**Kick-off: six-axis industrial robot arm**

Our machine-tending customers load heavy round parts into lathes and machining centres by hoist, which costs them an operator on every shift. We will offer a floor-standing six-axis industrial robot arm on a pedestal, complete with a gripper. The controller cabinet is a separate project. We plan 1,200 arms a year.

What it must do:
- Carry 210 kg, gripper included, at a reach of 2,655 mm from the upright axis to the wrist centre.
- Axis speeds, from floor to flange: 120, 105, 110, 140, 140 and 220°/s.
- Turn at least 360° about the upright axis. Forearm roll and flange roll ±300°, wrist bend ±110°.
- Hold load moments at the wrist of 1,360 N m in roll and bend, and 735 N m about the flange.
- Repeat within ±0.1 mm.
- Grip round work of 50 to 75 mm diameter and up to 65 kg, and keep hold of it if the air fails.
- If the controller fails, stop mechanically from full speed about the upright axis with full load, and be back at work within a shift.

What it must fit:
- Tool flange to ISO 9409-1-125-6-M10.
- Shoulder axis at least 1.0 m above the floor, to clear machine sills.
- Floor space for the foot: 1,250 mm square.
- Whole machine at most 1,850 kg, for a 2-tonne crane.
- 400 V three-phase, 2.5 kW on average; air at 6 bar.
- Coolant mist and chips, three shifts: IP54.

Cost aim: €30,000 to make, without the cabinet.

We are machine builders who cut our own gears. Two limits are real: we cannot grind tooth flanks, and our laser stops at 25 mm plate.

---

**What the reach does to the shoulder**

I number the axes J1 to J6 from the floor up. The shoulder (J2) sits 312 mm out from J1, the lower arm is 1,075 mm long, and the wrist centre lies 1,280 mm along and 225 mm above the elbow (J3). With the lower arm leaned 76° forward the reach is 312 + 1,075 sin 76° + √(1,280² + 225²) = 2,655 mm.

That pose is the worst for J2. The payload and the arm's own weight ask an estimated 11.8 kN m there, all day. A drive that holds this unaided would be about twice the size of any other in the arm, and would burn current just standing still. So I balance the arm.

A counterweight on a 0.6 m lever would need 6,200 / (9.81 × 0.6) = 1,050 kg to take off 6.2 kN m, which breaks the 1,850 kg limit. Springs do it for far less weight. Three nested compression springs sit in a case on trunnions behind the shoulder and pull on a 220 mm crank. Together they give 57.2 N/mm: 16.7 kN with the arm upright and 28.5 kN after 207 mm of stroke at full lean. The pull passes 218 mm from J2, so it gives 28.5 × 0.218 = 6.2 kN m and leaves about 5.6 for a drive rated at 5.9.

The outer spring then carries 28.7 × (830 − 291) = 15.5 kN. In 22 mm wire that is 8 × 15,500 × 206 / (π × 22³) = 760 MPa, or about 880 with the curvature. The spring steel must therefore be shot-peened and preset. Each full lean from upright swings it between about 540 and 880 MPa, so its fatigue life must be worked out before release.

**Drives**

Each joint gets a bought two-stage cycloidal reducer. Its main bearings carry the joint, helped at J5 by one more in the fork's other cheek, and it has little lost motion; a planetary box would need a separate slewing bearing as well. Two motor sizes serve all six axes, 30 N m for J1 to J3 and 12 N m for J4 to J6, which keeps purchasing simple.

| Axis | Ratio | Motor torque × ratio, N m | Rated, N m | Motor speed, rpm |
|---|---|---|---|---|
| J1 | 194 | 5,830 | 4,500 | 3,890 |
| J2 | 235 | 7,050 | 5,900 | 4,110 |
| J3 | 261 | 7,830 | 5,500 | 4,790 |
| J4 | 150 | 1,800 | 1,360 | 3,500 |
| J5 | 152 | 1,820 | 1,360 | 3,550 |
| J6 | 102.6 | 1,230 | 735 | 3,760 |

All stay under the motors' 5,000 rpm. J2's brake holds 42 × 235 = 9.9 kN m, 1.8 times what the balancer leaves.

We can't grind flanks, so our own gears stay on the fast side of the reducers. They are 16MnCr5, hobbed or milled, case-hardened and tumbled. The J1 pair has 0.1 mm of play at a 120 mm radius. Divided by the reducer's 48.6, that is 0.05 mm at 2.87 m. Ground gears would gain little and cost much.

**Keeping weight and wires out of the wrist**

Motors in the wrist would be simpler to drive. But moving three 14 kg motors 1.25 m further out adds 42 × 9.81 × 1.25 = 0.5 kN m to J2, which takes it past its 5.9, and puts motor cables in the coolant. So they stand at the elbow and drive through the forearm: a 56 mm tube for J4, a 36 mm tube inside it for J5, and an 18 mm shaft inside that for J6. Mitre pairs turn the last two drives through the wrist. The price is a chain of gears, and a coupling, in which J4 also turns J5 and J6, and J5 turns J6, which the controller must compensate.

**A full turn, and a stop as well**

A fixed dog 80 mm wide against a post 64 mm wide, at a radius of 260 mm, uses up 32° and leaves 328°. I hang the dog on a pin instead. The post pushes it aside against a cheek, and J1 gets ±185° with the stop 2° beyond.

The loaded arm brings an estimated 8.6 kJ into that stop. A rigid post would pass the blow on to the castings, so the post is 25 mm mild steel that bends. It starts just above its foot's fillets, at about 25 × 71² / 4 × 225 MPa / 114 mm = 62 kN. Four M20 bolts hold it, and it is changed afterwards. The steel hardens as it bends, from 225 toward 360 MPa. At a mean of 290 the post resists with 25 × 71² / 4 × 290 MPa = 9.1 kN m, so the 8.6 kJ bend it by 8.6 / 9.1 = 0.94 rad, or 54°. The dog slides over it only past 60°, which leaves little to spare. But even spread over all 114 mm, the bend stretches the post's edge by 0.94 × 35.5 / 114 = 29%, and S235 is sure of only 26%. So the post needs a longer bending part or a crash absorber, sized also for a motor that still drives.

**Structure**

The arm's bodies are sand castings: cast iron for the base, ductile iron for turret, lower arm, elbow, forearm and wrist. At 1,200 a year patterns pay, and welding such hollow shapes would take many hours each. The lower arm is a cored box with 13 mm walls. At its slim part, 240 by 140 mm, even the full 11.8 kN m gives only about 20 MPa, so the section is there for stiffness.

The pedestal is flat plate and needs no pattern: 12 mm laser-cut sides and ribs, welded between a floor plate and a top plate. Eight M20 class 12.9 bolts, tightened to 530 N m, hold the base. Their preload reaches 195 kN, and an emergency stop adds about 15. Mild steel threads strip at 40.7 mm² × 216 MPa = 8.8 kN per mm, so they need 24 mm of full thread plus chamfers, more than our laser's 25 mm leaves after facing. The top plate is therefore flame-cut from 35 and faced to 33 after welding, which holds 31 × 8.8 = 273 kN.

**Gripper, hoses and cables**

Three jaws centre round work, where two would need V-shaped pads. The bought gripper has a 160 mm air piston. Its faces open from 44 to 84 mm, and check valves keep the pressure in. With 7.8 of the piston's 12.1 kN left after friction in the wedges, a wedge ratio of 1.4 and friction of 0.2 it holds 2.2 kN, three times 65 kg with some over. Coolant on smooth faces can halve that to 1.7 times, where gripper makers ask for 2 at rest, or a friction of 0.12. So the fingers' gripping faces have teeth across them, 3 mm apart and induction-hardened, which bite through the film and may mark the work; customers must still be asked whether their parts allow that. Top jaws and tool plates are aluminium; the fingers are steel.

The J1 motor stands beside the axis, so the harness can rise through a 70 mm pipe in the hollow reducer. J1 twists it 185° over 630 mm, or about 295° a metre, which its 6 mm robot cables bear. No motor wire goes past the elbow. The tool's hoses run in a conduit over the forearm, and a bought rotary feed-through lets J6 turn beneath them.

**Assembly and service**

1. Weld, face, paint and anchor the pedestal.
2. Build turret, J1 reducer and base upside down, turn them over and bolt them on.
3. Add the J2 drive, the lower arm and the balancer.
4. Add the elbow, then the forearm with its shafts, then the wrist, built and shimmed on the bench.
5. Add tool, harnesses and covers; grease and master the axes.

A jacking screw in the rear of the balancer takes the spring load off its pins for service. With the balancer off, full lean asks 11.8 kN m of a 9.9 kN m brake, so the lower arm is locked first. It is driven upright with the forearm pointing forward, and a 40 mm pin from the service kit, 160 mm long under its head, goes through a 124 mm lug on the turret, just ahead of the arm's stop boss, so that the arm can't fall forward. Even the full 11.8 kN m would press on the pin with 11.8 / 0.2 = 59 kN. At most 36 mm out from the lug, that bends it with 59,000 × 36 × 32 / (π × 40³) = 340 MPa, about half the yield point of heat-treated 42CrMo4. An arm that can't be driven upright must hang from a crane before the balancer comes off. Greasing points serve the gear chambers and pivots, and the encoder cells change from outside.

**Check against the brief**

- Payload and reach: 2,655 mm met. J2 needs about 5.6 of 5.9 kN m, too close for an estimate, so 210 kg isn't shown until the parts are weighed and that sum is redone. Each further 100 mm of overhang costs 0.2 kN m. To be tested.
- Speeds: met within motor speed; cycle heating to be tested.
- Ranges: met in the joints, with J1 370° in all, J4 and J6 ±360°, J5 ±125°; the conduit's slack at the ends of J4 and J5 is to be tested.
- Wrist moments: met at rest, since the motors give 1,800, 1,820 and 1,230 N m before losses; the reducers' life in a cycle is to be tested. The full 210 kg must have its centre within 1,360 / (210 × 9.81) = 0.66 m of the bend axis, and at full reach J2's thin margin may allow less.
- Repeatability: to be tested.
- Grip: diameter met; weight met at rest with a friction of 0.2, short of a twofold hold below 0.12; the teeth's hold in motion, on wet work and on air failure to be tested.
- Overrun stop and repair time: not met as drawn, since the post may tear; to be tested on real posts once it is changed.
- Flange: met, six M10 on a 125 mm circle, with an 80 mm recess and a 10 mm pin hole.
- Shoulder height: met, 470 + 670 = 1,140 mm against 1,000.
- Foot: met, 1,130 mm square within 1,250.
- Mass: met by estimate, 1,590 of 1,850 kg; pedestal and turret may come out some 15 kg heavier.
- Supply: 400 V and 6 bar met; 2.5 kW to be tested.
- IP54: lip seals, O-rings and gaskets are in place, but the cable pipe's top is open round the harness and needs a sealing boot; then to be tested.
- Cost: not costed; the parts list must be priced against €30,000 before release. Unground gears, two motor sizes, castings and a plate pedestal serve it.

Still open: the conduit has no retractor, so the slack that a full turn of J4 draws forward stays there as a loop, which can snag. It needs a retractor, unless customers agree to allow for the loop in the cell's program.

Some machined rims on the large castings need deburring by hand before paint.

design.py (build123d, millimetres) builds the pieces and their assembly, and ends with product, the parts list, where each made piece names the folder of its shop programs. Its other words: bodies: what moves as one, the first standing still; joins: how the copies of a body hold; joints: a tree, each at 0 in the pose drawn; stops: copies that meet at the end of a range; loops: pins that close a linkage; couples: gears, screws, belts and cables; followers: pushed along until they touch; springs: their two ends; order: each copy with the way it comes from, and how far; show: about six seconds of the product at work; stands: false if it is held, hung or bolted down; mounted: what a wall, door or bench holds; pushed: stays until it is moved on; yearly: how many are made in a year; spec: the ratings, loads, sizes and flows of such a product; drives: what moves each axis; tools: tool points with their payload; harnesses: wires and cables with their ends, holds and runs, cut to length; tolerances: datums, sizes and fits that matter, by piece. Part 1 of 6:

FILE: design.py
"""Six-axis industrial robot arm, 210 kg at 2655 mm, on a welded pedestal, with a three-jaw gripper."""
import functools
import math
from bisect import bisect
from itertools import accumulate
from typing import NamedTuple

from build123d import *


# ---------------------------------------------------------------- axes and pose
J2_OUT, J2_UP = 312, 670  # from J1 and the base's underside
ARM_LENGTH = 1075
J4_UP, FOREARM_LENGTH = 225, 1280  # from J3 to the wrist centre
FLANGE_OUT = 215
POSE = {"J1": 95, "J2": -10, "J3": -54, "J4": 0, "J5": 44, "J6": 0}  # J3 counts from square to the lower arm
RANGE = {"J1": (-185, 185), "J2": (-60, 76), "J3": (-79, 233), "J4": (-360, 360), "J5": (-125, 125), "J6": (-360, 360)}  # software limits; J1, J2 and J3 have hard stops behind them

# ---------------------------------------------------------------- shop sizes
STOCK = 3  # on cast faces that are machined
LEAD_IN = 0.8  # chamfer of milled bores and spigots
EDGE = 0.5  # chamfer of turned edges
SLIP = 0.04  # off a spigot or a sliding shaft
DIAMOND_PLAY = 0.1  # off the head of a diamond pin
PRESS = 0.04  # of a gear on its shaft, or a needle cup in its bore
TIGHT = 0.012  # m5 or N7, under the ring of a bearing that turns
CORD, GROOVE = 2, (1.6, 2.7)  # an O-ring's cord, and its groove's depth and width
BACKLASH = 0.025  # of the module, off each tooth; the teeth are superfinished after hardening instead of ground
SHIM = 0.5  # DIN 988; the fitter picks 0.1 to 1 to suit
EYE_THREAD = {12: 22, 16: 28}  # depths for DIN 580 lifting eyes, which come out once the piece is in place
PITCH = {3: 0.5, 4: 0.7, 5: 0.8, 6: 1, 8: 1.25, 10: 1.5, 12: 1.75, 16: 2, 20: 2.5, 24: 3}
CLEAR = {3: 3.4, 4: 4.5, 5: 5.5, 6: 6.6, 8: 9, 10: 11, 12: 13.5, 16: 17.5, 20: 24}
BEARINGS = {"6002": (15, 32, 9), "6005": (25, 47, 12), "6006": (30, 55, 13), "6010": (50, 80, 16), "7010": (50, 80, 16),
            "6805": (25, 37, 7), "6820": (100, 125, 13), "6821": (105, 130, 13), "6902": (15, 28, 7), "6904": (20, 37, 9)}
SEALED = ("6006", "6010")  # greased for life
CIRCLIPS = {15: (14.3, 1), 20: (19, 1.2)}  # DIN 471: groove and thickness
BORE_CIRCLIPS = {32: (33.7, 1.2, 4.8), 55: (58, 2, 6.8), 80: (83.5, 2.5, 8.5)}  # DIN 472: groove, thickness and height of the lugs

# ---------------------------------------------------------------- pedestal
PEDESTAL_HEIGHT, PEDESTAL_FOOT, PEDESTAL_HEAD = 470, 850, 700
PEDESTAL_WALL = 12  # of sides and ribs
PLATE = 25
TOP_STOCK, TOP_FACED = 35, 33  # the top plate is faced after welding, and holds the base bolts' threads
FLOOR_PLATE, FLOOR_CORNER = 1130, 110
TOP_PLATE, TOP_CORNER = 720, 20
FLOOR_HOLE, TOP_HOLE = 500, 360
RIB_FROM = 260
ANCHOR_OUT, ANCHOR_PITCH, ANCHOR_HEIGHT = 515, 380, 52
LOCATOR, LOCATOR_ALONG, LOCATOR_PITCH = (60, 25, 20), 240, 32

# ---------------------------------------------------------------- base: its rear points to +y
BASE_SIDE, BASE_CORNER, BASE_FLANGE, BASE_RELIEF = 610, 30, 36, 4
BASE_BOLT = (197.5, 262.5)
BASE_BOLT_LENGTH = 70  # M20, class 12.9, tightened crosswise to 530 N m; it fills the top plate's thread
BASE_FOOT, BASE_FOOT_AT = 130, 228
BASE_DATUM = 301  # from the axis to the three faces that butt on the locating blocks
BASE_RIM = (584, 552)  # a ring as low as the feet, which closes the base on the pedestal
BASE_REAR, BASE_BOX_WIDTH, BASE_BOX_HEIGHT = 463, 310, 175
BASE_DECK = 125  # underside of the deck that carries the reducer
BASE_SKIN = [(0, 20), (296, 20), (295, 38), (284, 40, 12), (230, 120, 30), (227, 180, 4), (0, 180)]
BASE_ROOM = [(0, -10), (272, -10), (270, 32), (209, BASE_DECK - STOCK, 15), (0, BASE_DECK - STOCK)]
BASE_WINDOW, BASE_FLOOR = (240, 112), 16
CONNECTOR_PLATE = (290, 160, 6)
CONNECTOR_UP = 90
HATCH_AT, HATCH_SHEET = (376, 179), 3  # y and z of the hatch over the harness clamp
GASKET = 2
# In an overrun of J1 the dog bends the mild steel stop post over its foot, which stops the loaded arm from full speed. The post is then changed.
POST_OUT, POST_TOP, POST_HALF = 250, 238, 32  # its seat from the axis, its top, and half its width
POST_HEAD, POST_ROOT = 30, 36  # the height over which the dog strikes it, and half its width at the foot
POST_FOOT, POST_LEDGE, POST_BOLTS_OUT = (240, 56), 40, (54, 94)  # the foot stands on a milled ledge
POST_PAD, POST_WALL = (252, 72), 34  # its cast seat
DOG_TROUGH = [(232, 166, 3), (276, 166, 6), (284, 190), (228, 190)]  # lets the swinging dog pass the connector box
BASE_EYES = 255  # four M20 lifting eyes carry the whole arm, and from below turn the swivel over
J1_OUTLET = (240, 135, 52, 233)  # angle, height, and radii of the grease outlet's two ends
WEEP_ANGLE, WEEP_OUT, WEEP = 160, 229, (10, 22)  # a hole that lets water out of the well round the J1 seal: its mouth, size and depth
PIPE_D, PIPE_BORE, PIPE_TOP, PIPE_FLANGE = 80, 70, 376, (112, 8)
PIPE_BUSH = (84, 62, 10, 12)  # outside, throat, head, shank

# ---------------------------------------------------------------- turret: z counts from the base's underside
TABLE_UNDER, DOME_TOP = 245, 368
TABLE_SKIN = [(0, TABLE_UNDER - STOCK), (211, TABLE_UNDER - STOCK), (213, 249), (238, 249, 6), (238, 282, 10), (212, 288, 15), (190, 322, 40), (140, 356, 60), (78, DOME_TOP), (0, DOME_TOP)]
TABLE_ROOM = [(0, 230), (179, 230), (179, 270), (171, 274), (170, 301, 4), (130, 303, 4), (128, 335, 3), (59, 335), (59, 351), (44, 351), (44, 380), (0, 380)]
CENTRE_WHEEL, CENTRE_BEARING = (308, 330), 338
J1_MOTOR_ANGLE, J1_MOTOR_FACE = -75, 460
PINION_BEARING = 100  # from the J1 motor's face
CENTRE_SPRING = (117, 124, 3)  # a wave spring over the centre gear's upper bearing, which slides in its bore
CENTRE_FLOOR = CENTRE_BEARING + BEARINGS["6820"][2] + CENTRE_SPRING[2]
PIPE_SEAL = (PIPE_D, 100, 10)
J2_FACE = 70  # y of the reducer's seat
MOTOR_BACK = 90  # from a main reducer's seat to its motor's
SHOULDER_RING, SHOULDER_DEPTH, TURRET_WALL = 170, 114, 22
TURRET_NECK = [(275, 20, 218, -120, 120, 2.6), (360, 70, 262, -92, 104, 3.2), (450, 112, 345, -62, 84, 4), (540, 138, 425, -40, 66, 5), (640, 150, 470, -32, 60, 6)]
FRAME_Y, NECK_HOLE = (24, 62), (205, 425)
NECK_GROMMET, GROMMET_Y = (56, 24, 30), -83  # hole, bore and length; the face on which it sits
FRAME_THREADS = [(-215, 668), (-160, 678), (-105, 690), (-245, 490), (-285, 420), (-215, 420)]  # for the user's equipment
RING_THREADS = 274
TURRET_FRAME = [(300, 832), (130, 778, 300), (-355, 668, 65), (-355, 520, 100), (-340, 440, 100), (-340, 340, 20), (-270, 330, 30), (-215, 270), (200, 270)]
TURRET_WINDOW = [(-185, 345, 50), (125, 345, 30), (125, 705, 80), (-185, 635, 60)]
CRADLE_X, CRADLE_Z = (-338, -210), (340, 400)
CRADLE_DECK, DECK_Z = [(-260, 40), (-260, 345), (-192, 345), (-40, 140, 30), (-75, 40)], (340, 366)  # ties the cradle to the dome
CRADLE_RIB, RIB_ANGLE, RIB = [(110, 280), (225, 258), (400, 350), (400, 392), (260, 392, 60), (110, 358)], 132, 26  # radius and height
DOG_UP, DOG_LENGTH = 340, 155  # the J1 stop's dog hangs behind the table
DOG_HEAD, DOG_HUB, DOG_NECK, DOG_TIP = 80, 56, 32, 6  # the head is cut off just past its centre; neck and eye bear 180 kN and see 95
DOG_SLOT, DOG_WALL, DOG_BOSS = (240, 270), 16, 40  # its cored slot, from the axis, and the wall outside it
DOG_SCREW = (25, 60, 20, 27)  # ISO 7379: shoulder and its length, thread and its length
DOG_WASHER = (25.2, 44, 2)  # a shim on each side of the dog, taken to suit the slot
DOG_CHEEKS = [(-162, 244), (162, 244), (162, 284, 20), (36, 390, 30), (-36, 390, 30), (-162, 284, 20)]
FRONT_BOSS = (268, 90, 96, 304)  # for the mastering fixture: out, wide, high, up
RAIL_POCKET = [(-60, 706, 6), (128, 724, 8), (150, 768, 8)]
SWIVEL_LUG_ANGLE, SWIVEL_LUG_OUT, SWIVEL_LUG_Z = -145, 315, (258, 300)
STOP_RADIUS, STOP_ANGLE, STOP_HALF = 208, 25, 28  # the arm's stop boss: from J2, ahead of the arm's line, half its width
STOP_OVERRUN = 2  # degrees past the range
BUFFER = (40, 16)
ARM_LOCK, ARM_LOCK_Y = (40, 52, 200), (-10, 114)  # a loose service pin ahead of the upright arm's stop boss: its diameter, and its place from J2 across and along the boss's line; the ends of its lug
ELBOW_STOP_RADIUS, ELBOW_STOP_ANGLE, ELBOW_STOP_HALF, ELBOW_STOP_Y = 190, 28, 26, 220  # the elbow's stop lug: from J3, over the forearm's line, half its width, where it strikes

# ---------------------------------------------------------------- balancer: z runs from the trunnions toward the arm
TRUNNION_X, BALANCER_Y, TRUNNION_Z = -290, 255, 595
BALANCER_CRANK, CRANK_DROP = 220, 7  # the arm's pin: behind J2, and degrees under it
BALANCER_D, BALANCER_BORE, BALANCER_REAR, BALANCER_FRONT = 258, 236, -335, 232
BALANCER_CAP, BALANCER_CIRCLE, CAP_CROWN = (276, 20), 257, (190, 30)
GUIDE_D, GUIDE_TAIL, GUIDE_NOSE, GUIDE_CIRCLE = 60, -180, (104, 54), 82  # the rod's guide reaches into the inner spring; its two bushes see 0.6 MPa
TRUNNION_HALF, CHEEK_GAP, CHEEK = 144, 3, 42
PIVOT_D, PIVOT_HEAD, PIVOT_CIRCLE = 40, (84, 10), 64
NEEDLE = (40, 47, 18)  # HK4018 RS, sealed on its outer side
THRUST_WASHER = (26, 44, 1.5)
ROD_D, ROD_THREAD, ROD_BUSH, FRONT_BUSH = 40, 24, (44, 40), -4
ROD_WIPER = (ROD_D, 50, 7)
EYE_D, EYE_WIDTH, EYE_NECK = 80, 44, 80
PISTON = (228, 14)
JACK_THREAD, JACK_BOSS = 24, (56, 14)  # a jacking screw in the rear of the case pushes on the rod and takes the preload off the pins
SPRING_FITTED, SPRING_STEP = 498, 8  # each spring is centred by a step at both ends
SPRINGS = {"Outer": (228, 22, 9.5, 830, "right"), "Middle": (178, 17, 13, 835, "left"), "Inner": (138, 14, 16, 645, "right")}  # outside, wire, coils, free length, hand; together 16.7 kN upright and 28.5 kN at full lean

# ---------------------------------------------------------------- lower arm: rows of z, x0, x1, y0, y1, fullness, parting
ARM_PARTING, ARM_WALL = 305, 13
ARM_HUBS = (176, 152)
ARM_ROWS = [(z, x0, x1, y0, y1, 8, ARM_PARTING) for z, x0, x1, y0, y1 in [
    (-176, -176, 176, 180, 372), (15, -176, 177, 180, 385), (150, -118, 180, 182, 410), (290, -70, 182, 190, 416), (560, -62, 178, 232, 410),
    (780, -64, 176, 262, 402), (920, -104, 166, 270, 388), (1060, -151, 153, 270, 372), (1227, -152, 152, 270, 368)]]
ARM_HOLLOW = (10, 1060)
HUB_WEB = 30  # under the screw heads
ARM_CORE_HOLES, ARM_CORE_HOLE = {(55, 275): (190, 414), (55, 690): (252, 405)}, 32  # x and z: y of the two plugs
ARM_BOSSES = {(55, 385): 198, (55, 465): 211}  # for the user's fittings; x and z: y of the face
CLEVIS_Y, CLEVIS_R, CLEVIS_SLOT = (198, 312), 50, 50

# ---------------------------------------------------------------- elbow and forearm: x runs from J3 along the forearm
J3_FACE = 170  # y of the reducer's seat
ELBOW_RING = 155
GEARBOX_REAR, GEARBOX_FRONT = 135, 300
GEARBOX_WALL = 24  # the motors' tapped holes end blind in it
GEARBOX_ROWS = [(GEARBOX_REAR - STOCK, -128, 162, 82, 368, 6), (175, -128, 162, 82, 368, 5.5), (245, -127, 156, 86, 364, 3.4), (GEARBOX_FRONT + STOCK, -124, 128, 100, 350, 2.2)]
GEARBOX_ROOM = [(GEARBOX_REAR + GEARBOX_WALL, -108, 143, 100, 350, 3), (215, -108, 140, 102, 348, 3), (266, -104, 126, 110, 340, 2.6)]
ELBOW_WEB = [(-112, 50, 112, 92, 160, 3), (-40, 60, 195, 40, 163, 4), (40, 60, 250, -35, 164, 4), (150, 70, 284, -85, 150, 4)]
ELBOW_POCKETS = {5: [(160, 16), (208, 16), (238, 72), (215, 72), (154, 40)], 62: [(157, 2), (200, 2), (172, -42), (142, -66)], 100: [(116, 103), (144, 118), (142, 140), (76, 140)]}
BOX_PADS = [(x, z) for x in (185, 255) for z in (170, 290)]
FOREARM_FRONT, FOREARM_PILOT, FOREARM_FLANGE, FOREARM_CIRCLE = 1005, 150, 22, 192
FOREARM_CORD = 3  # of the O-ring round its spigot
FOREARM_SKIN = [(85, 322), (77, 385, 200), (72, 900, 60), (82, 935, 60), (107, 968, 20), (107, FOREARM_FRONT + STOCK)]
FOREARM_ROOM = [(0, 270), (36, 270), (36, 330), (70, 334, 10), (66, 390), (62, 890, 20), (36, 904), (36, 943), (62, 946, 8), (73, 968, 8), (73, 1030), (0, 1030)]
FOREARM_PADS, FOREARM_PAD_UP = (465, 625, 785), 88
FOREARM_SPIGOT, TUBE_BEARINGS, SHAFT_BEARING = 292, (305, 914), 160  # the tube's rear bearing is fixed and its front one floats
MIDDLE_BEARING = 222
TUBE_SEAL, J5_REAR_SEAL, J5_FRONT_SEAL, J6_SEAL = (65, 80, 8), (40, 55, 7), (32, 45, 7), (18, 35, 7)  # they part gearbox, dry forearm, J4 reducer and wrist
FRONT_SEALS, J6_SEAL_BACK = (935, 962), 197

# ---------------------------------------------------------------- wrist: from the wrist centre
NECK_D, WRIST_FLANGE = 98, (146, 24)
DRUM_R, DRUM_Y, DRUM_BORE = 66, (-58, 55), 80
NECK_BEARINGS = (-207, -72)
YOKE_Y, YOKE_GAP, YOKE_RING = 86, (-66, 58), 101
YOKE_ROWS = [(20, -84, 84, -70, 70, 8), (75, -84, 84, -76, 76, 6), (120, -85, 85, -84, 84, 3), (153, -85, 85, -85, 85, 2.1)]
J6_FACE, CROSS_SHAFT = 150, 100
WRIST_COVER = (202, 61)  # outside, height
GEAR_COVER_R, GEAR_COVER_HEIGHT = (82, 44), 33
CAP_D, CAP_CIRCLE, CAP_SEAL = 110, 91, (110, 130, 8)
BONDED_SEAL = (5.7, 9, 1)  # under the head of each screw of the bearing cap, which passes outside the cap's O-ring
CHEEK_BEARING, FLOAT = 71, 1.5  # y of the fork's second bearing; room behind a bearing that floats
TILT_PLUGS = (125, 85, 40)
TRANSFER_BEARINGS, TRANSFER_TEETH = (33, 104), (89, 101)
FLANGE_D, FLANGE_CIRCLE, FLANGE_RECESS, FLANGE_PIN = 160, 125, (80, 8), 10  # ISO 9409-1-125-6-M10

# ---------------------------------------------------------------- gears
MODULE = 2
STAGES = {"J1": (30, 120), "J4": (24, 68), "J5": (23, 61), "J6": (30, 54)}  # pinion and wheel; the mitres behind them run at under 5 m/s
WRIST_MOTOR_ANGLE = {"J4": 27, "J5": 126, "J6": 234}  # about the forearm, from +y toward +z
WRIST_TEETH = {"J4": (211, 235), "J5": (187, 205), "J6": (163, 183)}  # along the forearm
TRANSFER_COUNT = 25
MITRE_MODULE = 2.5
LARGE_MITRE, SMALL_MITRE = (28, 12, 41), (18, 9, 28)  # teeth, face width, mounting distance
MITRE_PRESS = 0.03  # of a mitre gear's ground bore on its ground shaft: it grips with twice the peak torque, and a key backs it up
SPLINE_MODULE, SPLINE_ANGLE, SPLINE_PLAY = 0.8, 25, 0.02
SPLINES = {"J5": (37, 1066, 1090), "J6": (20, 1092, 1110)}  # teeth, and their ends along the forearm; 9 and 21 MPa on half the flanks at peak torque
HOB_RUN_OUT = 10
J4_TUBE, J5_TUBE, J6_SHAFT = (56, 40), (36, 22), 18  # stock sizes
STEADY_AT, STEADY = 870, (18, 24, 16)  # HK1816 2RS in the J5 tube: the J6 shaft whirls above 4,300 rpm and runs at 2,090
SHAFT_SPRING = (10, 14, 14.35)  # in the splined socket; it holds the J6 shaft back in its rear bearing

# ---------------------------------------------------------------- tool: x runs from the wrist centre, the jaws point down
ADAPTER, ADAPTER_TURN = (164, 50), 15
SWIVEL_RING, SWIVEL_PIN = (172, 148, 8, 42), (10, 15)  # the feed-through's standing ring: outside, bore, from, to; its pin: size, place
BRACKET_UNDER, BRACKET_X, BRACKET_SCREWS = 91, (131, 303), [(140, -28), (140, 28)]
HOSE_WAY = 56
SPARE_WAYS = [(72, -58), (60, -90)]
BACK_PLATE = (240, 290, 28)  # y, z, thickness
CARRIER_PLATE, GUSSET = 30, 12
GRIPPER_X, GRIPPER_D, GRIPPER_CIRCLE, GRIPPER_BODY, GRIPPER_GUIDE = 545, 212, 188, 72, (140, 72, 60)
JAW_STROKE, PISTON_STROKE = 20, 28
JAW = (16, 120, 66, 85)  # from and to along its slide, width, height
FINGER = (22, 62, 122, 50, 30, 112)  # its face, and the backs of tip and foot along the slide; width; height of the foot and in all
GRIP_TEETH = (3, 1.45)  # pitch and depth of the teeth across its face, which are induction-hardened
JAW_SCREWS = [(78, 0), (104, 0)]
JAW_SLEEVE, SLEEVE_SEAT = (10.5, 14, 8.5), 4.5  # centring sleeves round both screws, in both faces of a top jaw
RAIL_TURNS, RAIL_HEIGHT, RAIL_SCREWS = (-72, 72), 8, [(0, 14), (0, 54)]  # the covers of the gripper's sensor leads
PLATE_DOWELS = (-70, 70)  # between back plate and carrier plate

# ---------------------------------------------------------------- valve box and harness
VALVE_BOX, VALVE_BOX_AT, BOX_SHEET = (170, 306, 110), (250, -135, 240), 2
EDGE_SEAL = (1.5, 6, 4)  # on the edges of its tall walls: the lips' thickness and depth, and the sponge bulb, squeezed from 6
BOARD, BOARD_AT, BOARD_HOLE_IN, STANDOFF = (80, 60, 1.6), (10, 105), 4, 8
CLAMP = (72, 30, 62)  # DIN 3015 size 5: across, along, high
HOSE_POST, HOSE_D = (65, 40, 30), 30
CLAMP_PITCH, CLAMP_BORES = 52, {"Harness clamp": 27.5, "Arm clamp": 22, "Lead clamp": 21, "Hose clamp": HOSE_D - 0.5}  # each rubber insert squeezes what it holds
GUIDE_RING, GUIDE_UP, GUIDE_FOOT = (76, 58, 36), 40, 8  # outside, throat, length
BRACKET_SHEET = 6
HARNESS_BRACKET = [(-17, -38, 8), (50, -38, 20), (175, 100, 20), (175, 137, 8), (95, 137, 20), (-17, 38, 20)]  # behind the elbow
HARNESS_CLAMPS = {"elbow": Pos(32, 0), "motors": Pos(137, 120) * Rot(0, 0, 90)}
LEAD_CLIP = (12, 18, 20, 20)  # DIN 3016: bore, outside, width, and from its screw to its axis


class Motor(NamedTuple):
    """An AC servo motor with brake and encoder. Its face is z = 0 and its shaft points up."""
    side: float
    length: float
    flange: float
    cap: float
    pilot: float
    circle: float
    screw: int
    shaft: float
    shaft_length: float
    key: float
    rotor: float
    stack: float
    torque: int
    brake: int
    kilograms: float


MAIN_MOTOR = Motor(174, 215, 18, 45, 114.3, 200, 12, 35, 38, 10, 100, 100, 30, 42, 34)
WRIST_MOTOR = Motor(130, 185, 14, 38, 110, 145, 8, 24, 40, 8, 72, 80, 12, 14, 14)
SHAFT_COLLAR, KEY_RISE, MOTOR_BALL = 6, 3, 10
TORQUE_CONSTANT = 1.25  # N m an ampere: 378 V at 5,000 rpm


class Reducer(NamedTuple):
    """A two-stage cycloidal reducer. Its case seats on z = 0; the spur gears lie below and the output face above."""
    outer: float
    flange: float
    circle: float
    screws: int
    screw: int
    pilot: float
    pilot_length: float
    length: float
    carrier: float
    race: float
    recess: float
    bore: float
    module: float
    input_teeth: int
    spur_teeth: int
    spur_width: float
    pins: int
    journal: float
    out_screw: int
    out_rows: tuple  # radius, and angles within each of the three groups
    dowel: tuple  # diameter, radius
    kilograms: float
    turn: float  # of the carrier in the case, as it stands


REDUCERS = {
    "J1": Reducer(420, 62, 395, 24, 12, 366, 25, 95, 320, 350, 170, 96, 2, 60, 51, 18, 56, 32, 16, ((140, (-35, -21, -7, 7, 21, 35)),), (10, 144), 82, POSE["J1"] - 90),
    "J2": Reducer(325, 75, 303, 24, 12, 282, 25, 105, 244, 268, 120, 40, 1.5, 18, 81, 17, 52, 30, 16, ((104, (-30, -10, 10, 30)), (78, (-14, 14))), (10, 106), 57, POSE["J2"]),
    "J3": Reducer(295, 55, 276, 24, 10, 258, 25, 95, 220, 244, 120, 38, 1.25, 18, 90, 14, 52, 28, 12, ((97, (-27, -9, 9, 27)), (76, (-18, 0, 18))), (10, 97), 44, POSE["J3"]),
    "J4": Reducer(190, 25, 175, 16, 8, 160, 12, 53, 137, 151, 92, 38, 1.5, 30, 30, 10, 52, 14, 10, ((60, (-45, -27, -9, 9, 27, 45)),), (6, 61), 10, POSE["J4"]),
    "J5": Reducer(190, 25, 175, 16, 8, 160, 12, 53, 137, 151, 60, 33, 1, 30, 43, 10, 40, 14, 12, ((54, (-22, 0, 22)),), (6, 58), 10, POSE["J5"]),
    "J6": Reducer(164, 38, 151, 16, 6, 138, 10, 50, 118, 131, 50, 33, 1, 30, 42, 8, 40, 12, 8, ((49, (-40, -20, 0, 20, 40)),), (6, 51), 7, 120),
}
# The carriers' faces are degreased and lie outside their O-rings. With class 12.9 screws and a friction of 0.15 they hold 6,100 N m at J4, 4,000 at J5 and 2,600 at J6.
SCREW_RING = (15, 1.5)  # an O-ring round each screw that passes through the J5 carrier
RECESS_DEPTH, SPIGOT, SPUR_GAP = 6, 5, 3
J5_INPUT_BEARING, J6_INPUT_BEARINGS = -10, (-9, 30)  # in the carriers, whose bores let the grease through
CASE_SUNK = 8.5  # the heads of the J5 case's screws, under the wrist cover


# ================================================================ sketches and plain features
X, Y, Z = Vector(1, 0, 0), Vector(0, 1, 0), Vector(0, 0, 1)
ON_FLOOR = (Align.CENTER, Align.CENTER, Align.MIN)


def face(origin, normal):
    """A work plane that looks along normal; its own x is the piece's x, or y where it looks along x."""
    return Plane(origin, x_dir=Y if abs(Vector(normal).X) > 0.01 else X, z_dir=normal)


def polar(radius, angle):
    return radius * math.cos(math.radians(angle)), radius * math.sin(math.radians(angle))


def circle_of(diameter, count, start=0.0):
    return [polar(diameter / 2, start + 360 * k / count) for k in range(count)]


def corners_of(x, y):
    return [(x, y), (-x, y), (-x, -y), (x, -y)]


def outline(corners, plane=Plane.XY):
    """A sketch through corners (x, y) or (x, y, radius)."""
    with BuildSketch(plane) as sketch:
        Polygon(*[corner[:2] for corner in corners], align=None)
        for x, y, radius in (corner for corner in corners if len(corner) == 3):
            fillet(sketch.vertices().sort_by_distance((x, y, 0))[0], radius)
    return sketch.sketch


def oblong(width, height, radius, x=0.0, y=0.0):
    return [(x + u, y + v, radius) for u, v in corners_of(width / 2, height / 2)]


def octagon(side, corner):
    half, short = side / 2, side / 2 - corner
    return [(half, short), (short, half), (-short, half), (-half, short), (-half, -short), (-short, -half), (short, -half), (half, -short)]


def slab(corners, z0, z1, plane=Plane.XY, edge=0.0, taper=0.0):
    """An outline extruded from z0 to z1 of a plane, with both rims rounded by edge."""
    with BuildPart() as part:
        extrude(outline(corners, Plane.XY.offset(z0)), z1 - z0, taper=taper)
        if edge:
            rims = part.edges().group_by(Axis.Z)
            fillet(rims[0] + rims[-1], edge)
    return plane.location * part.part


def revolved(profile, plane=Plane.XY):
    """A profile of (radius, z) corners revolved about a plane's normal."""
    with BuildPart() as part:
        revolve(outline(profile, Plane.XZ), Axis.Z)
    return plane.location * part.part


def ring(outer, inner, z0, z1, plane=Plane.XY, at=(0, 0)):
    return plane.location * Pos(*at) * revolved([(inner / 2, z0), (outer / 2, z0), (outer / 2, z1), (inner / 2, z1)])


def hexagon(across_flats, z0, z1):
    return slab(circle_of(across_flats / math.cos(math.radians(30)), 6), z0, z1)


def cut(*solids):
    add(list(solids), mode=Mode.SUBTRACT)


def blend(part, solid, radius):
    """Adds a solid to the part being built, with a cast fillet round the seam."""
    before = part.part
    add(solid)
    fillet(new_edges(before, solid, combined=part.part), radius)


# ================================================================ sculpted bodies
def section(x, y0, y1, z0, z1, n, mid, slope, side):
    """The outline across X at x: y0 to y1 wide at height mid, z0 to z1 high. n: 2 an ellipse, 3 full, 6 nearly square; (above, below) if they differ. Both halves lean in from mid by slope, the draft."""
    y, half, edges = (y0 + y1) / 2, (y1 - y0) / 2, []
    for high, power in zip((z1 - mid, z0 - mid), n if isinstance(n, tuple) else (n, n)):
        if abs(high) < 1e-6:
            edges.append(Edge.make_line((x, y1, mid), (x, y0, mid)))
            continue
        lean = min(slope * abs(high), 0.6 * half)
        turns = [k * math.pi / 400 for k in range(401)]
        rise = [abs(math.sin(t)) ** (2 / power) if 0 < k < 400 else 0 for k, t in enumerate(turns)]
        fine = [Vector(x, y + (half - lean * r) * math.copysign(abs(math.cos(t)) ** (2 / power), math.cos(t)), mid + high * r) for t, r in zip(turns, rise)]
        run = [0, *accumulate((b - a).length for a, b in zip(fine, fine[1:]))]
        spots = [(bisect(run, s := run[-1] * k / 12) - 1, s) for k in range(1, 12)]
        points = [fine[0], *(fine[i] + (fine[i + 1] - fine[i]) * ((s - run[i]) / (run[i + 1] - run[i])) for i, s in spots), fine[-1]]
        ways = [Vector(0, -lean, way * high).normalized() * (run[-1] / 12) for way in (1, -1)]
        edges.append(Edge.make_spline(points, ways, parameters=list(range(13)), scale=False))
    return Wire([edges[side < 0], Edge.make_line((x, y0, mid), (x, y1, mid))] if side else edges)


def rounded(s, depth, how):
    """Rows that close the end s over depth: a "dome", a barrel about "y" or "z" (which narrows at its tip, for draft), or "flat" with an edge of that radius."""
    x, y0, y1, z0, z1, n, mid = s
    y, out = (y0 + y1) / 2, []
    for f in (0.12, 0.2, 0.3, 0.4, 0.5, 0.6, 0.7, 0.8, 0.87, 0.93, 0.97, 0.99, 1):
        fy, fz = {"dome": (f, f), "y": (1, f), "z": (f, 1 - (1 - f) ** 4 * 1.3), "flat": (1, 1)}[how]
        edge = abs(depth) * (1 - f) * (how == "flat")
        out.append((x + depth * (1 - math.sqrt(1 - f * f)), y + (y0 - y) * fy + edge, y + (y1 - y) * fy - edge, mid + (z0 - mid) * fz + edge, mid + (z1 - mid) * fz - edge, n, mid))
    return out


def even(rows):
    """Rows at even steps, on curves that pass through the given ones and never overshoot them: a loft through uneven sections bulges."""
    flat = [(*r[:5], *(r[5] if isinstance(r[5], tuple) else (r[5], r[5])), r[6]) for r in rows]
    steps = [math.hypot(b[0] - a[0], max(abs(v - u) for u, v in zip(a[1:5], b[1:5]))) for a, b in zip(flat, flat[1:])]
    rates = [[(v - u) / h for u, v in zip(a, b)] for a, b, h in zip(flat, flat[1:], steps)]
    slopes = [rates[0], *([2 * p * q / (p + q) if p * q > 0 else 0 for p, q in zip(a, b)] for a, b in zip(rates, rates[1:])), rates[-1]]
    out, count = [], min(max(round(sum(steps) / 15), 20), 40)
    for i in range(count):
        s, k = i * sum(steps) / (count - 1), 0
        while k < len(steps) - 1 and s > steps[k]:
            s, k = s - steps[k], k + 1
        t, h = s / steps[k], steps[k]
        r = [(1 + 2 * t) * (1 - t) ** 2 * a + t * (1 - t) ** 2 * h * p + t * t * (3 - 2 * t) * b + t * t * (t - 1) * h * q for a, b, p, q in zip(flat[k], flat[k + 1], slopes[k], slopes[k + 1])]
        out.append((*r[:5], (r[5], r[6]), r[7]))
    return out


def laid(rows, wall, start, end, past):
    rows = [(*r[:5], r[5] if len(r) > 5 else 2.5, r[6] if len(r) > 6 else (r[3] + r[4]) / 2) for r in rows]
    if wall:
        slope = lambda k, i: (rows[min(k + 1, len(rows) - 1)][i] - rows[max(k - 1, 0)][i]) / (rows[min(k + 1, len(rows) - 1)][0] - rows[max(k - 1, 0)][0])
        rows = [(r[0], *(r[i] + wall * math.hypot(1, slope(k, i)) * (1 if i % 2 else -1) for i in range(1, 5)), *r[5:]) for k, r in enumerate(rows)]
    for way, how in ((1, start), (-1, end)):
        first, rest = (rows[0], rows[1:]) if way > 0 else (rows[-1], rows[-2::-1])
        first = (first[0] + way * (wall if how else -past * bool(wall)), *first[1:])
        rows = ((rounded(first, way * max(how[0] - wall, 1), how[1]) if how else [first]) + rest)[::way]
    return even(rows)


def body(rows, wall=0.0, start=None, end=None, side=0, past=1.0, draft=1.5, at=Plane.XY):
    """A smooth solid along X through rows (x, y0, y1, z0, z1, n, mid); n and mid may be left off; mid = z0 (a flat bottom) is for solid bodies with square or dome ends only.
    start, end: (depth, "dome", "y", "z" or "flat") closes that end inside the first or last x, round or with an edge radius, and the next row lies further in than depth; None cuts it square and leaves it open.
    With wall: the room inside, which runs past an open end. side: 1 or -1 gives only what lies above or below mid; a room then reaches 1 past it, so that a half shell is the one less the other. at: where X, Y and Z lie."""
    rows = [(*r[:6], r[6] - side * bool(wall)) for r in laid(rows, wall, start, end, past)]
    near = [(rows[max(k - 1, 0)], rows[min(k + 1, len(rows) - 1)]) for k in range(len(rows))]
    steep = [min(math.hypot(1, max(abs(b[1] - a[1]), abs(b[2] - a[2])) / (b[0] - a[0])), 4) for a, b in near]
    return Solid.make_loft([at * section(*r, math.tan(math.radians(draft)) * s, side) for r, s in zip(rows, steep)])


# ================================================================ machined features
class Seat(NamedTuple):
    """A round face or bore: all metal within d is cut away from the plane up to height, but for a spigot."""
    name: str
    plane: Plane
    d: float
    height: float = STOCK + 1
    cored: float = 0  # open in the blank
    spigot: float = 0
    mouth: float = 0  # height of the lead-in, on the spigot if there is one


class Pad(NamedTuple):
    """A rectangular face or pocket, from the plane up to height."""
    name: str
    plane: Plane
    size: tuple
    height: float = STOCK + 1
    corner: float = 11


class Groove(NamedTuple):
    """A circlip's groove in a bore, from the plane up to height."""
    name: str
    plane: Plane
    d: float
    height: float
    bore: float


class Holes(NamedTuple):
    """Holes from the plane down to depth; a counterbore (diameter, height) stands above the plane."""
    name: str
    plane: Plane
    points: list
    d: float
    depth: float
    kind: str = "drill"  # or tap, ream
    through: bool = False
    counterbore: tuple = ()


def clearance(name, plane, points, screw, depth, counterbore=()):
    return Holes(name, plane, points, CLEAR[screw], depth, through=True, counterbore=counterbore)


def tapped(name, plane, points, screw, depth, through=False):
    return Holes(name, plane, points, screw, depth, "tap", through)


def lifting_thread(at, up=Z, screw=16):
    return tapped("lifting eye", face(at, up), [(0, 0)], screw, EYE_THREAD[screw])


def eye_boss(hole, depth):
    """The cast seat of a lifting eye's collar."""
    return revolved([(0, 0), (hole.d + 2, 0), (hole.d + 3, -depth), (0, -depth)], hole.plane)


def pilot_hole(holes):
    """Diameter and full depth of the drill that opens these holes."""
    less, more = {"drill": (0, 0), "ream": (0.2, 0), "tap": (PITCH.get(holes.d, 0), 3 * PITCH.get(holes.d, 0))}[holes.kind]
    return holes.d - less, holes.depth + (0 if holes.through else more)


def hole_profile(holes):
    drill, deep = pilot_hole(holes)
    r, (wide, high) = holes.d / 2, holes.counterbore or (holes.d, 0)
    mouth = [(0, high), (wide / 2, high), (wide / 2, 0), (r, 0)] if high else [(0, 0), (r, 0)]
    if holes.through:
        return [*mouth, (r, -deep), (0, -deep)]
    run_on = [(drill / 2, -holes.depth), (drill / 2, -deep)] if deep > holes.depth else []
    return [*mouth, (r, -holes.depth), *run_on, (0, -deep - 0.3 * drill)]


def seat_profile(seat):
    r, inner, top, mouth = seat.d / 2, seat.spigot / 2, seat.height, seat.mouth
    if mouth and inner:
        return [(inner, 0), (r, 0), (r, top), (inner - LEAD_IN, top), (inner - LEAD_IN, mouth), (inner, mouth - LEAD_IN)]
    if mouth:
        return [(0, 0), (r, 0), (r, mouth - LEAD_IN), (r + LEAD_IN, mouth), (0, mouth)]
    return [(inner, 0), (r, 0), (r, top), (inner, top)]


def bore(name, plane, d, depth, cored=0.0):
    """A bore with a lead-in, sunk into a machined face."""
    return Seat(name, plane.offset(-depth), d, depth, cored, mouth=depth)


def spigot_face(name, plane, d, spigot, height, cored=0.0):
    """A machined face with a centring spigot, whose end is faced too."""
    return [Seat(f"{name}, end of spigot", plane.offset(height), spigot + 4 * STOCK, cored=cored),
            Seat(name, plane, d, height + 1, spigot=spigot - SLIP, mouth=height)]


def clip_groove(d):
    """Diameter and width of the groove for a bore's circlip."""
    groove, thickness, _ = BORE_CIRCLIPS[d]
    return groove, thickness + (0.1 if thickness < 2 else 0.15)


def machine(features):
    """Cuts the features from the part being built: faces and bores first, then the holes."""
    faces, holes = [], []
    for feature in features:
        if isinstance(feature, Seat):
            faces.append(revolved(seat_profile(feature), feature.plane))
        elif isinstance(feature, Groove):
            faces.append(ring(feature.d, 0, 0, feature.height, feature.plane))
        elif isinstance(feature, Pad):
            faces.append(slab(oblong(*feature.size, feature.corner), 0, feature.height, feature.plane))
        else:
            hole = revolved(hole_profile(feature))
            holes += [feature.plane.location * Pos(*point) * hole for point in feature.points]
    for solids in filter(None, (faces, holes)):
        cut(*solids)


# ================================================================ turned pieces
class Round(NamedTuple):
    """A turned piece about z: its outside and inside as (radius, z) from the lower end up, and the grooves (z, diameter, width) of each."""
    outside: list
    inside: list = []
    grooves: list = []
    bore_grooves: list = []


def steps(z, *lands, inside=False):
    """A profile from z on through lands (diameter, z of its end), with a chamfer on each edge that stands out."""
    way, points = (1 if inside else -1), []
    for k, (d, end) in enumerate(lands):
        free = [not 0 <= n < len(lands) or way * (lands[n][0] - d) > 3.8 * EDGE for n in (k - 1, k + 1)]
        points += [(d / 2 + way * EDGE, z), (d / 2, z + EDGE)] if free[0] else [(d / 2, z)]
        points += [(d / 2, end - EDGE), (d / 2 + way * EDGE, end)] if free[1] else [(d / 2, end)]
        z = end
    return points


def bores(z, *lands):
    return steps(z, *lands, inside=True)


def coned(lower, upper):
    """Two profiles joined by a cone, over which a seal's lip rides up."""
    return [*lower[:-2], (lower[-2][0], lower[-1][1]), (upper[1][0], upper[0][1]), *upper[2:]]


def turned(shape):
    ends = [(0, shape.outside[0][1]), (0, shape.outside[-1][1])]
    with BuildPart() as part:
        revolve(outline(shape.outside + (shape.inside or ends)[::-1], Plane.XZ), Axis.Z)
        for z, d, width in shape.grooves:
            cut(ring(d + 30, d, z, z + width))
        for z, d, width in shape.bore_grooves:
            cut(ring(d, 0, z, z + width))
    return part.part


class Key(NamedTuple):
    """A parallel key, DIN 6885, on the +x side of a shaft."""
    shaft: float
    z: float
    width: float
    height: float
    length: float

    @property
    def floor(self):
        return self.shaft / 2 - 0.6 * self.height

    @property
    def roof(self):
        return self.floor + self.height + 0.2


def key_seat(key):
    with BuildPart() as seat:
        with BuildSketch(Plane((key.floor, 0, key.z), x_dir=Z, z_dir=X)):
            SlotOverall(key.length, key.width)
        extrude(amount=key.height)
    return seat.part


def keyway(width, roof, z0, z1):
    return slab([(0, -width / 2), (roof, -width / 2), (roof, width / 2), (0, width / 2)], z0, z1)


# ================================================================ involute teeth of gears and splines
def half_tooth(module, teeth, radius, angle=20):
    """Half the angle that a tooth fills at a radius, in degrees."""
    involute = lambda roll: math.tan(roll) - roll
    pressure, pitch = math.radians(angle), module * teeth / 2
    base = pitch * math.cos(pressure)
    return math.degrees((math.pi / 2 - BACKLASH) / teeth + involute(pressure) - involute(math.acos(min(base / radius, 1))))


def flank_radii(module, teeth, addendum=1.0, angle=20):
    """Root, start of the involute, its middle, and tip."""
    pitch = module * teeth / 2
    root, tip = pitch - 1.25 * module, pitch + addendum * module
    base = pitch * math.cos(math.radians(angle))
    start = base if base > root + 0.1 * module else root
    return root, start, (start + tip) / 2, tip


@functools.cache
def gear_outline(module, teeth, addendum=1.0, angle=20):
    """A spur gear with a tooth on +x."""
    root, *flank = flank_radii(module, teeth, addendum, angle)
    edges = []
    for k in range(teeth):
        at = lambda radius, side, n=k: polar(radius, 360 * n / teeth + side * half_tooth(module, teeth, radius, angle))
        for side in (-1, 1):
            edges.append(Edge.make_three_point_arc(*[at(radius, side) for radius in flank]))
            if flank[0] > root:
                edges.append(Edge.make_line(at(root, side), at(flank[0], side)))
        edges.append(Edge.make_three_point_arc(at(flank[2], -1), at(flank[2], 0), at(flank[2], 1)))
        edges.append(Edge.make_line(at(root, 1), at(root, -1, k + 1)))
    return Face(Wire(edges))


def gear(module, teeth, z0, z1, turn=0.0):
    return Pos(0, 0, z0) * Rot(0, 0, turn) * Solid.extrude(gear_outline(module, teeth), Z * (z1 - z0))


def spline_tips(axis):
    """Diameters over the tips of the shaft's teeth and between those of the socket's."""
    teeth = SPLINES[axis][0]
    return SPLINE_MODULE * (teeth + 2), SPLINE_MODULE * (teeth - 1)


def spline_neck(axis):
    """The groove into which the hob runs out."""
    teeth, start, _ = SPLINES[axis]
    return start - HOB_RUN_OUT, SPLINE_MODULE * (teeth - 3), HOB_RUN_OUT


def spline_socket(axis):
    """The corners of the broach for a splined socket."""
    teeth, (outer, inner) = SPLINES[axis][0], spline_tips(axis)
    low, high = inner / 2 - 0.1, outer / 2 + 0.2
    flank = [(r, half_tooth(SPLINE_MODULE, teeth, r, SPLINE_ANGLE) + math.degrees(SPLINE_PLAY / r)) for r in (low + k * (high - low) / 5 for k in range(6))]
    return [polar(r, 360 * k / teeth + side * half) for k in range(teeth) for side in (-1, 1) for r, half in flank[::-side]]


def meshing(angle, wheel, pinion, turn=0.0):
    """How far a pinion is turned to mesh with a wheel that is turned by turn, and from which it lies at that angle."""
    return angle + 180 + 180 / pinion + (angle - turn) * wheel / pinion


def on_cone(mitre, share, height, across=0.0):
    """A point of a mitre gear whose apex is the origin and whose back faces -z: share of the cone distance, height over the pitch cone."""
    along = MITRE_MODULE * mitre[0] / math.sqrt(2)
    return Vector((along + height) / math.sqrt(2), across, (height - along) / math.sqrt(2)) * share


def mitre_toe(mitre):
    return 1 - mitre[1] * math.sqrt(2) / (MITRE_MODULE * mitre[0])


def mitre_blank(mitre):
    """Back, crown and front of the blank, as (radius, z)."""
    back, crown, front = on_cone(mitre, 1, -2 * MITRE_MODULE), on_cone(mitre, 0.98, MITRE_MODULE), on_cone(mitre, mitre_toe(mitre), MITRE_MODULE)
    return [(round(r, 2), round(z, 2)) for r, z in [(back.X, back.Z), (crown.X, back.Z + crown.X - back.X), (crown.X, crown.Z), (front.X, front.Z)]]


def mitre_flank(mitre):
    """One side of a tooth gap at the heel, from root to tip, as (height, across)."""
    teeth = mitre[0] * math.sqrt(2)
    root, start, middle, tip = flank_radii(MITRE_MODULE, teeth)
    points = [polar(r, 180 / teeth - half_tooth(MITRE_MODULE, teeth, r)) for r in (max(start, root + 0.5), middle, tip + 0.3)]
    return [(height - MITRE_MODULE * teeth / 2, across) for height, across in [(root, points[0][1] - 0.05), *points]]


def mitre_gaps(mitre):
    """The tooth gaps, the first on +x; every line of a flank runs to the apex."""
    sections = []
    for share in (mitre_toe(mitre) - 0.14, 1.06):
        left, right = ([on_cone(mitre, share, height, side * across) for height, across in mitre_flank(mitre)] for side in (1, -1))
        sections.append(Wire([Edge.make_line(right[0], left[0]), Edge.make_line(*left[:2]), Edge.make_three_point_arc(*left[1:]),
                              Edge.make_line(left[3], right[3]), Edge.make_three_point_arc(*right[:0:-1]), Edge.make_line(right[1], right[0])]))
    gap = Solid.make_loft(sections, ruled=True)
    return [Rot(0, 0, 360 * k / mitre[0]) * gap for k in range(mitre[0])]


# ================================================================ sheet metal
class Tray(NamedTuple):
    """A sheet on z = 0 with square flanges, bent at a radius of its thickness. Sides are named by the angle they face."""
    size: tuple  # outside, along x and y
    sheet: float
    flanges: dict  # side: outside height
    holes: list  # x, y, diameter
    flange_holes: dict = {}  # side: [(along the flange, z, diameter)]
    threads: tuple = (6,)  # holes of these sizes are tapped

    def flat_to(self, side):
        """How far the flat floor reaches toward a side."""
        return self.size[side // 90 % 2] / 2 - 2 * self.sheet * (side % 360 in self.flanges)


def folded(tray):
    t, reach = tray.sheet, tray.flat_to
    with BuildPart() as part:
        extrude(outline([(reach(0), reach(90)), (-reach(180), reach(90)), (-reach(180), -reach(270)), (reach(0), -reach(270))]), t)
        for side, height in tray.flanges.items():
            x = reach(side)
            with BuildSketch(Plane.XZ.rotated((0, 0, side)).offset(-reach(side + 90))):
                with BuildLine():
                    RadiusArc((x, 0), (x + 2 * t, 2 * t), -2 * t)
                    Polyline((x + 2 * t, 2 * t), (x + 2 * t, height), (x + t, height), (x + t, 2 * t))
                    RadiusArc((x + t, 2 * t), (x, t), t)
                    Line((x, t), (x, 0))
                make_face()
            extrude(amount=reach(side + 90) + reach(side + 270))
            for along, z, d in tray.flange_holes.get(side, []):
                cut(Rot(0, 0, side) * ring(d, 0, x, x + 3 * t, Plane.YZ, (along, z)))
        cut(*[ring(d, 0, 0, t, at=(x, y)) for x, y, d in tray.holes])
    return part.part


# ================================================================ standard parts
@functools.cache
def make_cap_screw(d, length):  # ISO 4762
    head, socket = {3: (5.5, 2.5), 4: (7, 3), 5: (8.5, 4), 6: (10, 5), 8: (13, 6), 10: (16, 8), 12: (18, 10), 16: (24, 14), 20: (30, 17)}[d]
    with BuildPart() as screw:
        add(revolved([(0, -length), (d / 2 - 0.4, -length), (d / 2, 0.4 - length), (d / 2, 0), (head / 2, 0), (head / 2, 0.9 * d), (0.44 * head, d), (0, d)]))
        cut(hexagon(socket, 0.45 * d, d))
    return screw.part


def make_ring(inner, outer, height):
    """A washer, bush, needle cup or coil spring, drawn as a plain ring."""
    with BuildPart() as part:
        Cylinder(outer / 2, height, align=ON_FLOOR)
        Cylinder(inner / 2, height, align=ON_FLOOR, mode=Mode.SUBTRACT)
    return part.part


def make_shim(inner, outer):  # DIN 988
    return make_ring(inner + 0.1, outer - 0.2, SHIM)


def make_nut(d, across_flats, height):  # ISO 4032
    with BuildPart() as nut:
        add(hexagon(across_flats, 0, height))
        flat, corner = across_flats / 2, 0.6 * across_flats
        add(revolved([(d / 2, 0), (flat - 0.2, 0), (corner, 2), (corner, height - 2), (flat - 0.2, height), (d / 2, height)]), mode=Mode.INTERSECT)
    return nut.part


def make_pin(d, length):
    """A dowel or stud."""
    with BuildPart() as pin:
        Cylinder(d / 2, length, align=ON_FLOOR)
        chamfer(pin.edges().filter_by(GeomType.CIRCLE), d / 10)
    return pin.part


def make_diamond_pin(d):
    """A locating pin whose upper half bears only toward +y and -y, and lets its hole stray 0.18 along x."""
    with BuildPart() as pin:
        add([make_pin(d, 2 * d), ring(d + 2 * TIGHT, 0, 2, d - 1)])  # its shank is p6
        cut(*[Rot(0, 0, turn) * slab([(0.12 * d, -d / 2), (d, -d / 2), (d, d / 2), (0.12 * d, d / 2), (0.38 * d, 0)], d, 2 * d) for turn in (0, 180)])
        cut(ring(d + 1, d - DIAMOND_PLAY, d, 2 * d))
    return pin.part


def make_key(width, height, length):  # DIN 6885 A
    with BuildPart() as key:
        with BuildSketch():
            SlotOverall(length, width)
        extrude(amount=height)
    return key.part

def make_bearing_ring(size, outer):
    inside, outside, width = BEARINGS[size]
    section = outside - inside
    with BuildPart() as race:
        add(make_ring(outside - 0.28 * section, outside, width) if outer else make_ring(inside, inside + 0.28 * section, width))
        with Locations((0, 0, width / 2)):
            Torus((inside + outside) / 4, 0.15 * section + 0.03, mode=Mode.SUBTRACT)
    return race.part


def ball_set(circle, ball, width):
    with BuildPart() as cage:
        add(ring(circle + 0.4 * ball, circle - 0.4 * ball, width / 2 - 0.15 * ball, width / 2 + 0.15 * ball))
        with Locations((0, 0, width / 2)), PolarLocations(circle / 2, min(20, round(2 * circle / ball)), 7):
            Sphere(ball / 2)
    return cage.part


def make_bearing_balls(size):
    inside, outside, width = BEARINGS[size]
    return ball_set((inside + outside) / 2, 0.3 * (outside - inside), width)


def make_circlip(d):  # DIN 471
    groove, thickness = CIRCLIPS[d]
    with BuildPart() as clip:
        with BuildSketch():
            with Locations((0, 0.4)):
                Circle(groove / 2 + 1.8)
            with Locations((0, -groove / 2 - 0.6)):
                RectangleRounded(9, 4.6, 1)
            Circle(groove / 2, mode=Mode.SUBTRACT)
            Rectangle(2.4, d, align=(Align.CENTER, Align.MAX), mode=Mode.SUBTRACT)
            with Locations((-2.8, -groove / 2 - 1.2), (2.8, -groove / 2 - 1.2)):
                Circle(0.85, mode=Mode.SUBTRACT)
        extrude(amount=thickness)
    return clip.part


def make_bore_circlip(d):  # DIN 472
    groove, thickness, lug = BORE_CIRCLIPS[d]
    with BuildPart() as clip:
        with BuildSketch():
            Circle(groove / 2)
            with Locations((0, -0.12 * lug)):
                Circle(groove / 2 - 0.6 * lug, mode=Mode.SUBTRACT)
            eyes = [polar((groove - lug) / 2 - 0.1, angle) for angle in (-107, -73)]
            with Locations(*eyes):
                Circle(lug / 2)
            Polygon((0, 0), polar(groove, -101), polar(groove, -79), align=None, mode=Mode.SUBTRACT)
            with Locations(*eyes):
                Circle(lug / 5, mode=Mode.SUBTRACT)
        extrude(amount=thickness)
    return clip.part


def make_shoulder_screw(d, length, thread, thread_length):  # ISO 7379
    top = length + 0.25
    with BuildPart() as screw:
        add(turned(Round(steps(-thread_length, (thread, 0), (d, top), (36, top + 16)))))
        cut(hexagon(12, top + 6, top + 16))
    return screw.part


def make_core_plug():
    r = ARM_CORE_HOLE / 2
    return revolved([(0, 0), (r, 0, 1), (r, -9), (r - 0.6, -10), (r - 2, -10), (r - 2, -2), (0, -2)])


def make_lead_clip():
    bore, outside, width, out = LEAD_CLIP
    with BuildPart() as clip:
        add([slab(oblong(width, out + 10, 2, 0, 5 - out / 2), 0, 2), ring(outside, bore, -width / 2, width / 2, Plane.YZ, (-out, outside / 2 + 0.5))])
        cut(ring(CLEAR[8], 0, 0, 2))
    return clip.part


def make_neck_grommet():
    hole, bore, length = NECK_GROMMET
    r, tail = hole / 2, 4 - length
    return revolved([(bore / 2, tail, 2), (r - 1, tail), (r + 3, tail + 3), (r + 3, tail + 4), (r, tail + 4), (r, 0), (r + 5, 0), (r + 5, 4, 2), (bore / 2, 4, 2)])


def make_pipe_bush():
    outer, throat, head, shank = PIPE_BUSH
    return revolved([(throat / 2, -shank), (PIPE_BORE / 2 - 1, -shank), (PIPE_BORE / 2 + PRESS, 1 - shank), (PIPE_BORE / 2 + PRESS, 0), (outer / 2, 0), (outer / 2, head, 1.5), (throat / 2, head, 9)])


def make_lip_seal(inner, outer, width):  # DIN 3760
    a, b, wall = inner / 2, outer / 2, (outer - inner) / 8
    with BuildPart() as seal:
        add(revolved([(a + wall, 0), (b, 0), (b, width), (b - wall, width), (b - wall, wall), (a + 2 * wall, wall), (a + wall, 0.9 * width), (a, 0.9 * width), (a - 0.3, 0.7 * width)]))
    return seal.part


def ring_groove(z, bore):
    """The groove for an O-ring on a spigot that goes into this bore."""
    return z, bore - 2 * GROOVE[0], GROOVE[1]


def make_o_ring(inner, cord):
    with BuildPart() as o_ring:
        Torus((inner + cord) / 2, cord / 2)
    return o_ring.part


def make_bearing_nut():  # KM10, DIN 981
    with BuildPart() as nut:
        add(revolved([(25, 0), (35, 0), (35, 8), (29.5, 11), (25, 11)]))
        with PolarLocations(35, 4):
            Box(5, 6, 11, align=ON_FLOOR, mode=Mode.SUBTRACT)
    return nut.part


def make_grease_nipple():  # DIN 71412 A, M6
    with BuildPart() as nipple:
        add(revolved([(0, -5.5), (3, -5.5), (3, 3), (2.4, 4.4), (2.4, 5.8), (3.25, 6.8), (3.25, 7.9), (1.6, 10.5), (0, 10.5)]))
        add(hexagon(7, 0, 3))
    return nipple.part


def make_screw_plug(d):
    with BuildPart() as plug:
        add(revolved([(0, -0.8 * d), (d / 2, -0.8 * d), (d / 2, 0), (0.7 * d, 0), (0.7 * d, 3), (0, 3)]))
        cut(hexagon(d / 2, -2, 3))
    return plug.part


def make_stop_buffer():
    d, height = BUFFER
    with BuildPart() as buffer:
        add(revolved([(0, -14), (4, -14), (4, 0), (d / 2, 0), (d / 2, height, 4), (0, height)]))
    return buffer.part


def make_clamp(kind):
    (across, along, high), r = CLAMP, CLAMP_BORES[kind] / 2
    with BuildPart() as clamp:
        add(slab(oblong(along, across, 6), 0, high))
        cut(revolved([(0, -along / 2), (r + 2, -along / 2), (r, 3 - along / 2), (r, along / 2 - 3), (r + 2, along / 2), (0, along / 2)], face((0, 0, high / 2), X)))
        machine([CLAMP_SCREWS])
    return clamp.part


def make_hose_guide():
    outer, throat, half = (size / 2 for size in GUIDE_RING)
    with BuildPart() as guide:
        add(slab(oblong(*HOSE_POST[:2], 5), 0, GUIDE_FOOT))
        add(revolved([(throat + 4, -half), (outer, -half, 3), (outer, half, 3), (throat + 4, half), (throat - 1, 0, 30)], face((0, 0, GUIDE_UP), X)))
        machine([GUIDE_SCREWS])
    return guide.part


GUIDE_SCREWS = clearance("screws", Plane.XY.offset(GUIDE_FOOT), circle_of(CLAMP_PITCH, 2), 6, GUIDE_FOOT)
CLAMP_HOLES = [(0, CLAMP_PITCH / 2), (0, -CLAMP_PITCH / 2)]
CLAMP_SCREWS = clearance("screws", Plane.XY.offset(CLAMP[2] - 7), CLAMP_HOLES, 6, CLAMP[2] - 7, (11, 7))


# ================================================================ servo motors: insides
def motor_screws(motor):
    return clearance("motor screws", face((0, 0, -motor.flange), -Z), circle_of(motor.circle, 4, 45), motor.screw, motor.flange)


def motor_seat(name, plane, motor, wall):
    """What a housing gives a motor: a pilot bore and four threads."""
    return [bore(f"{name} pilot", plane, motor.pilot, wall, motor.pilot - 2 * STOCK),
            tapped(f"{name} screws", plane, motor_screws(motor).points, motor.screw, 1.5 * motor.screw + 2)]


def motor_sockets(motor):
    """Mouths of the power and the encoder socket; both look along +x."""
    return Vector(motor.side / 2 + 14, 0, 26 - motor.length), Vector(0.3 * motor.side + 14, 0, 14 - motor.length - motor.cap)


def motor_stack(motor):
    return -motor.flange - 22 - motor.stack, -motor.flange - 22
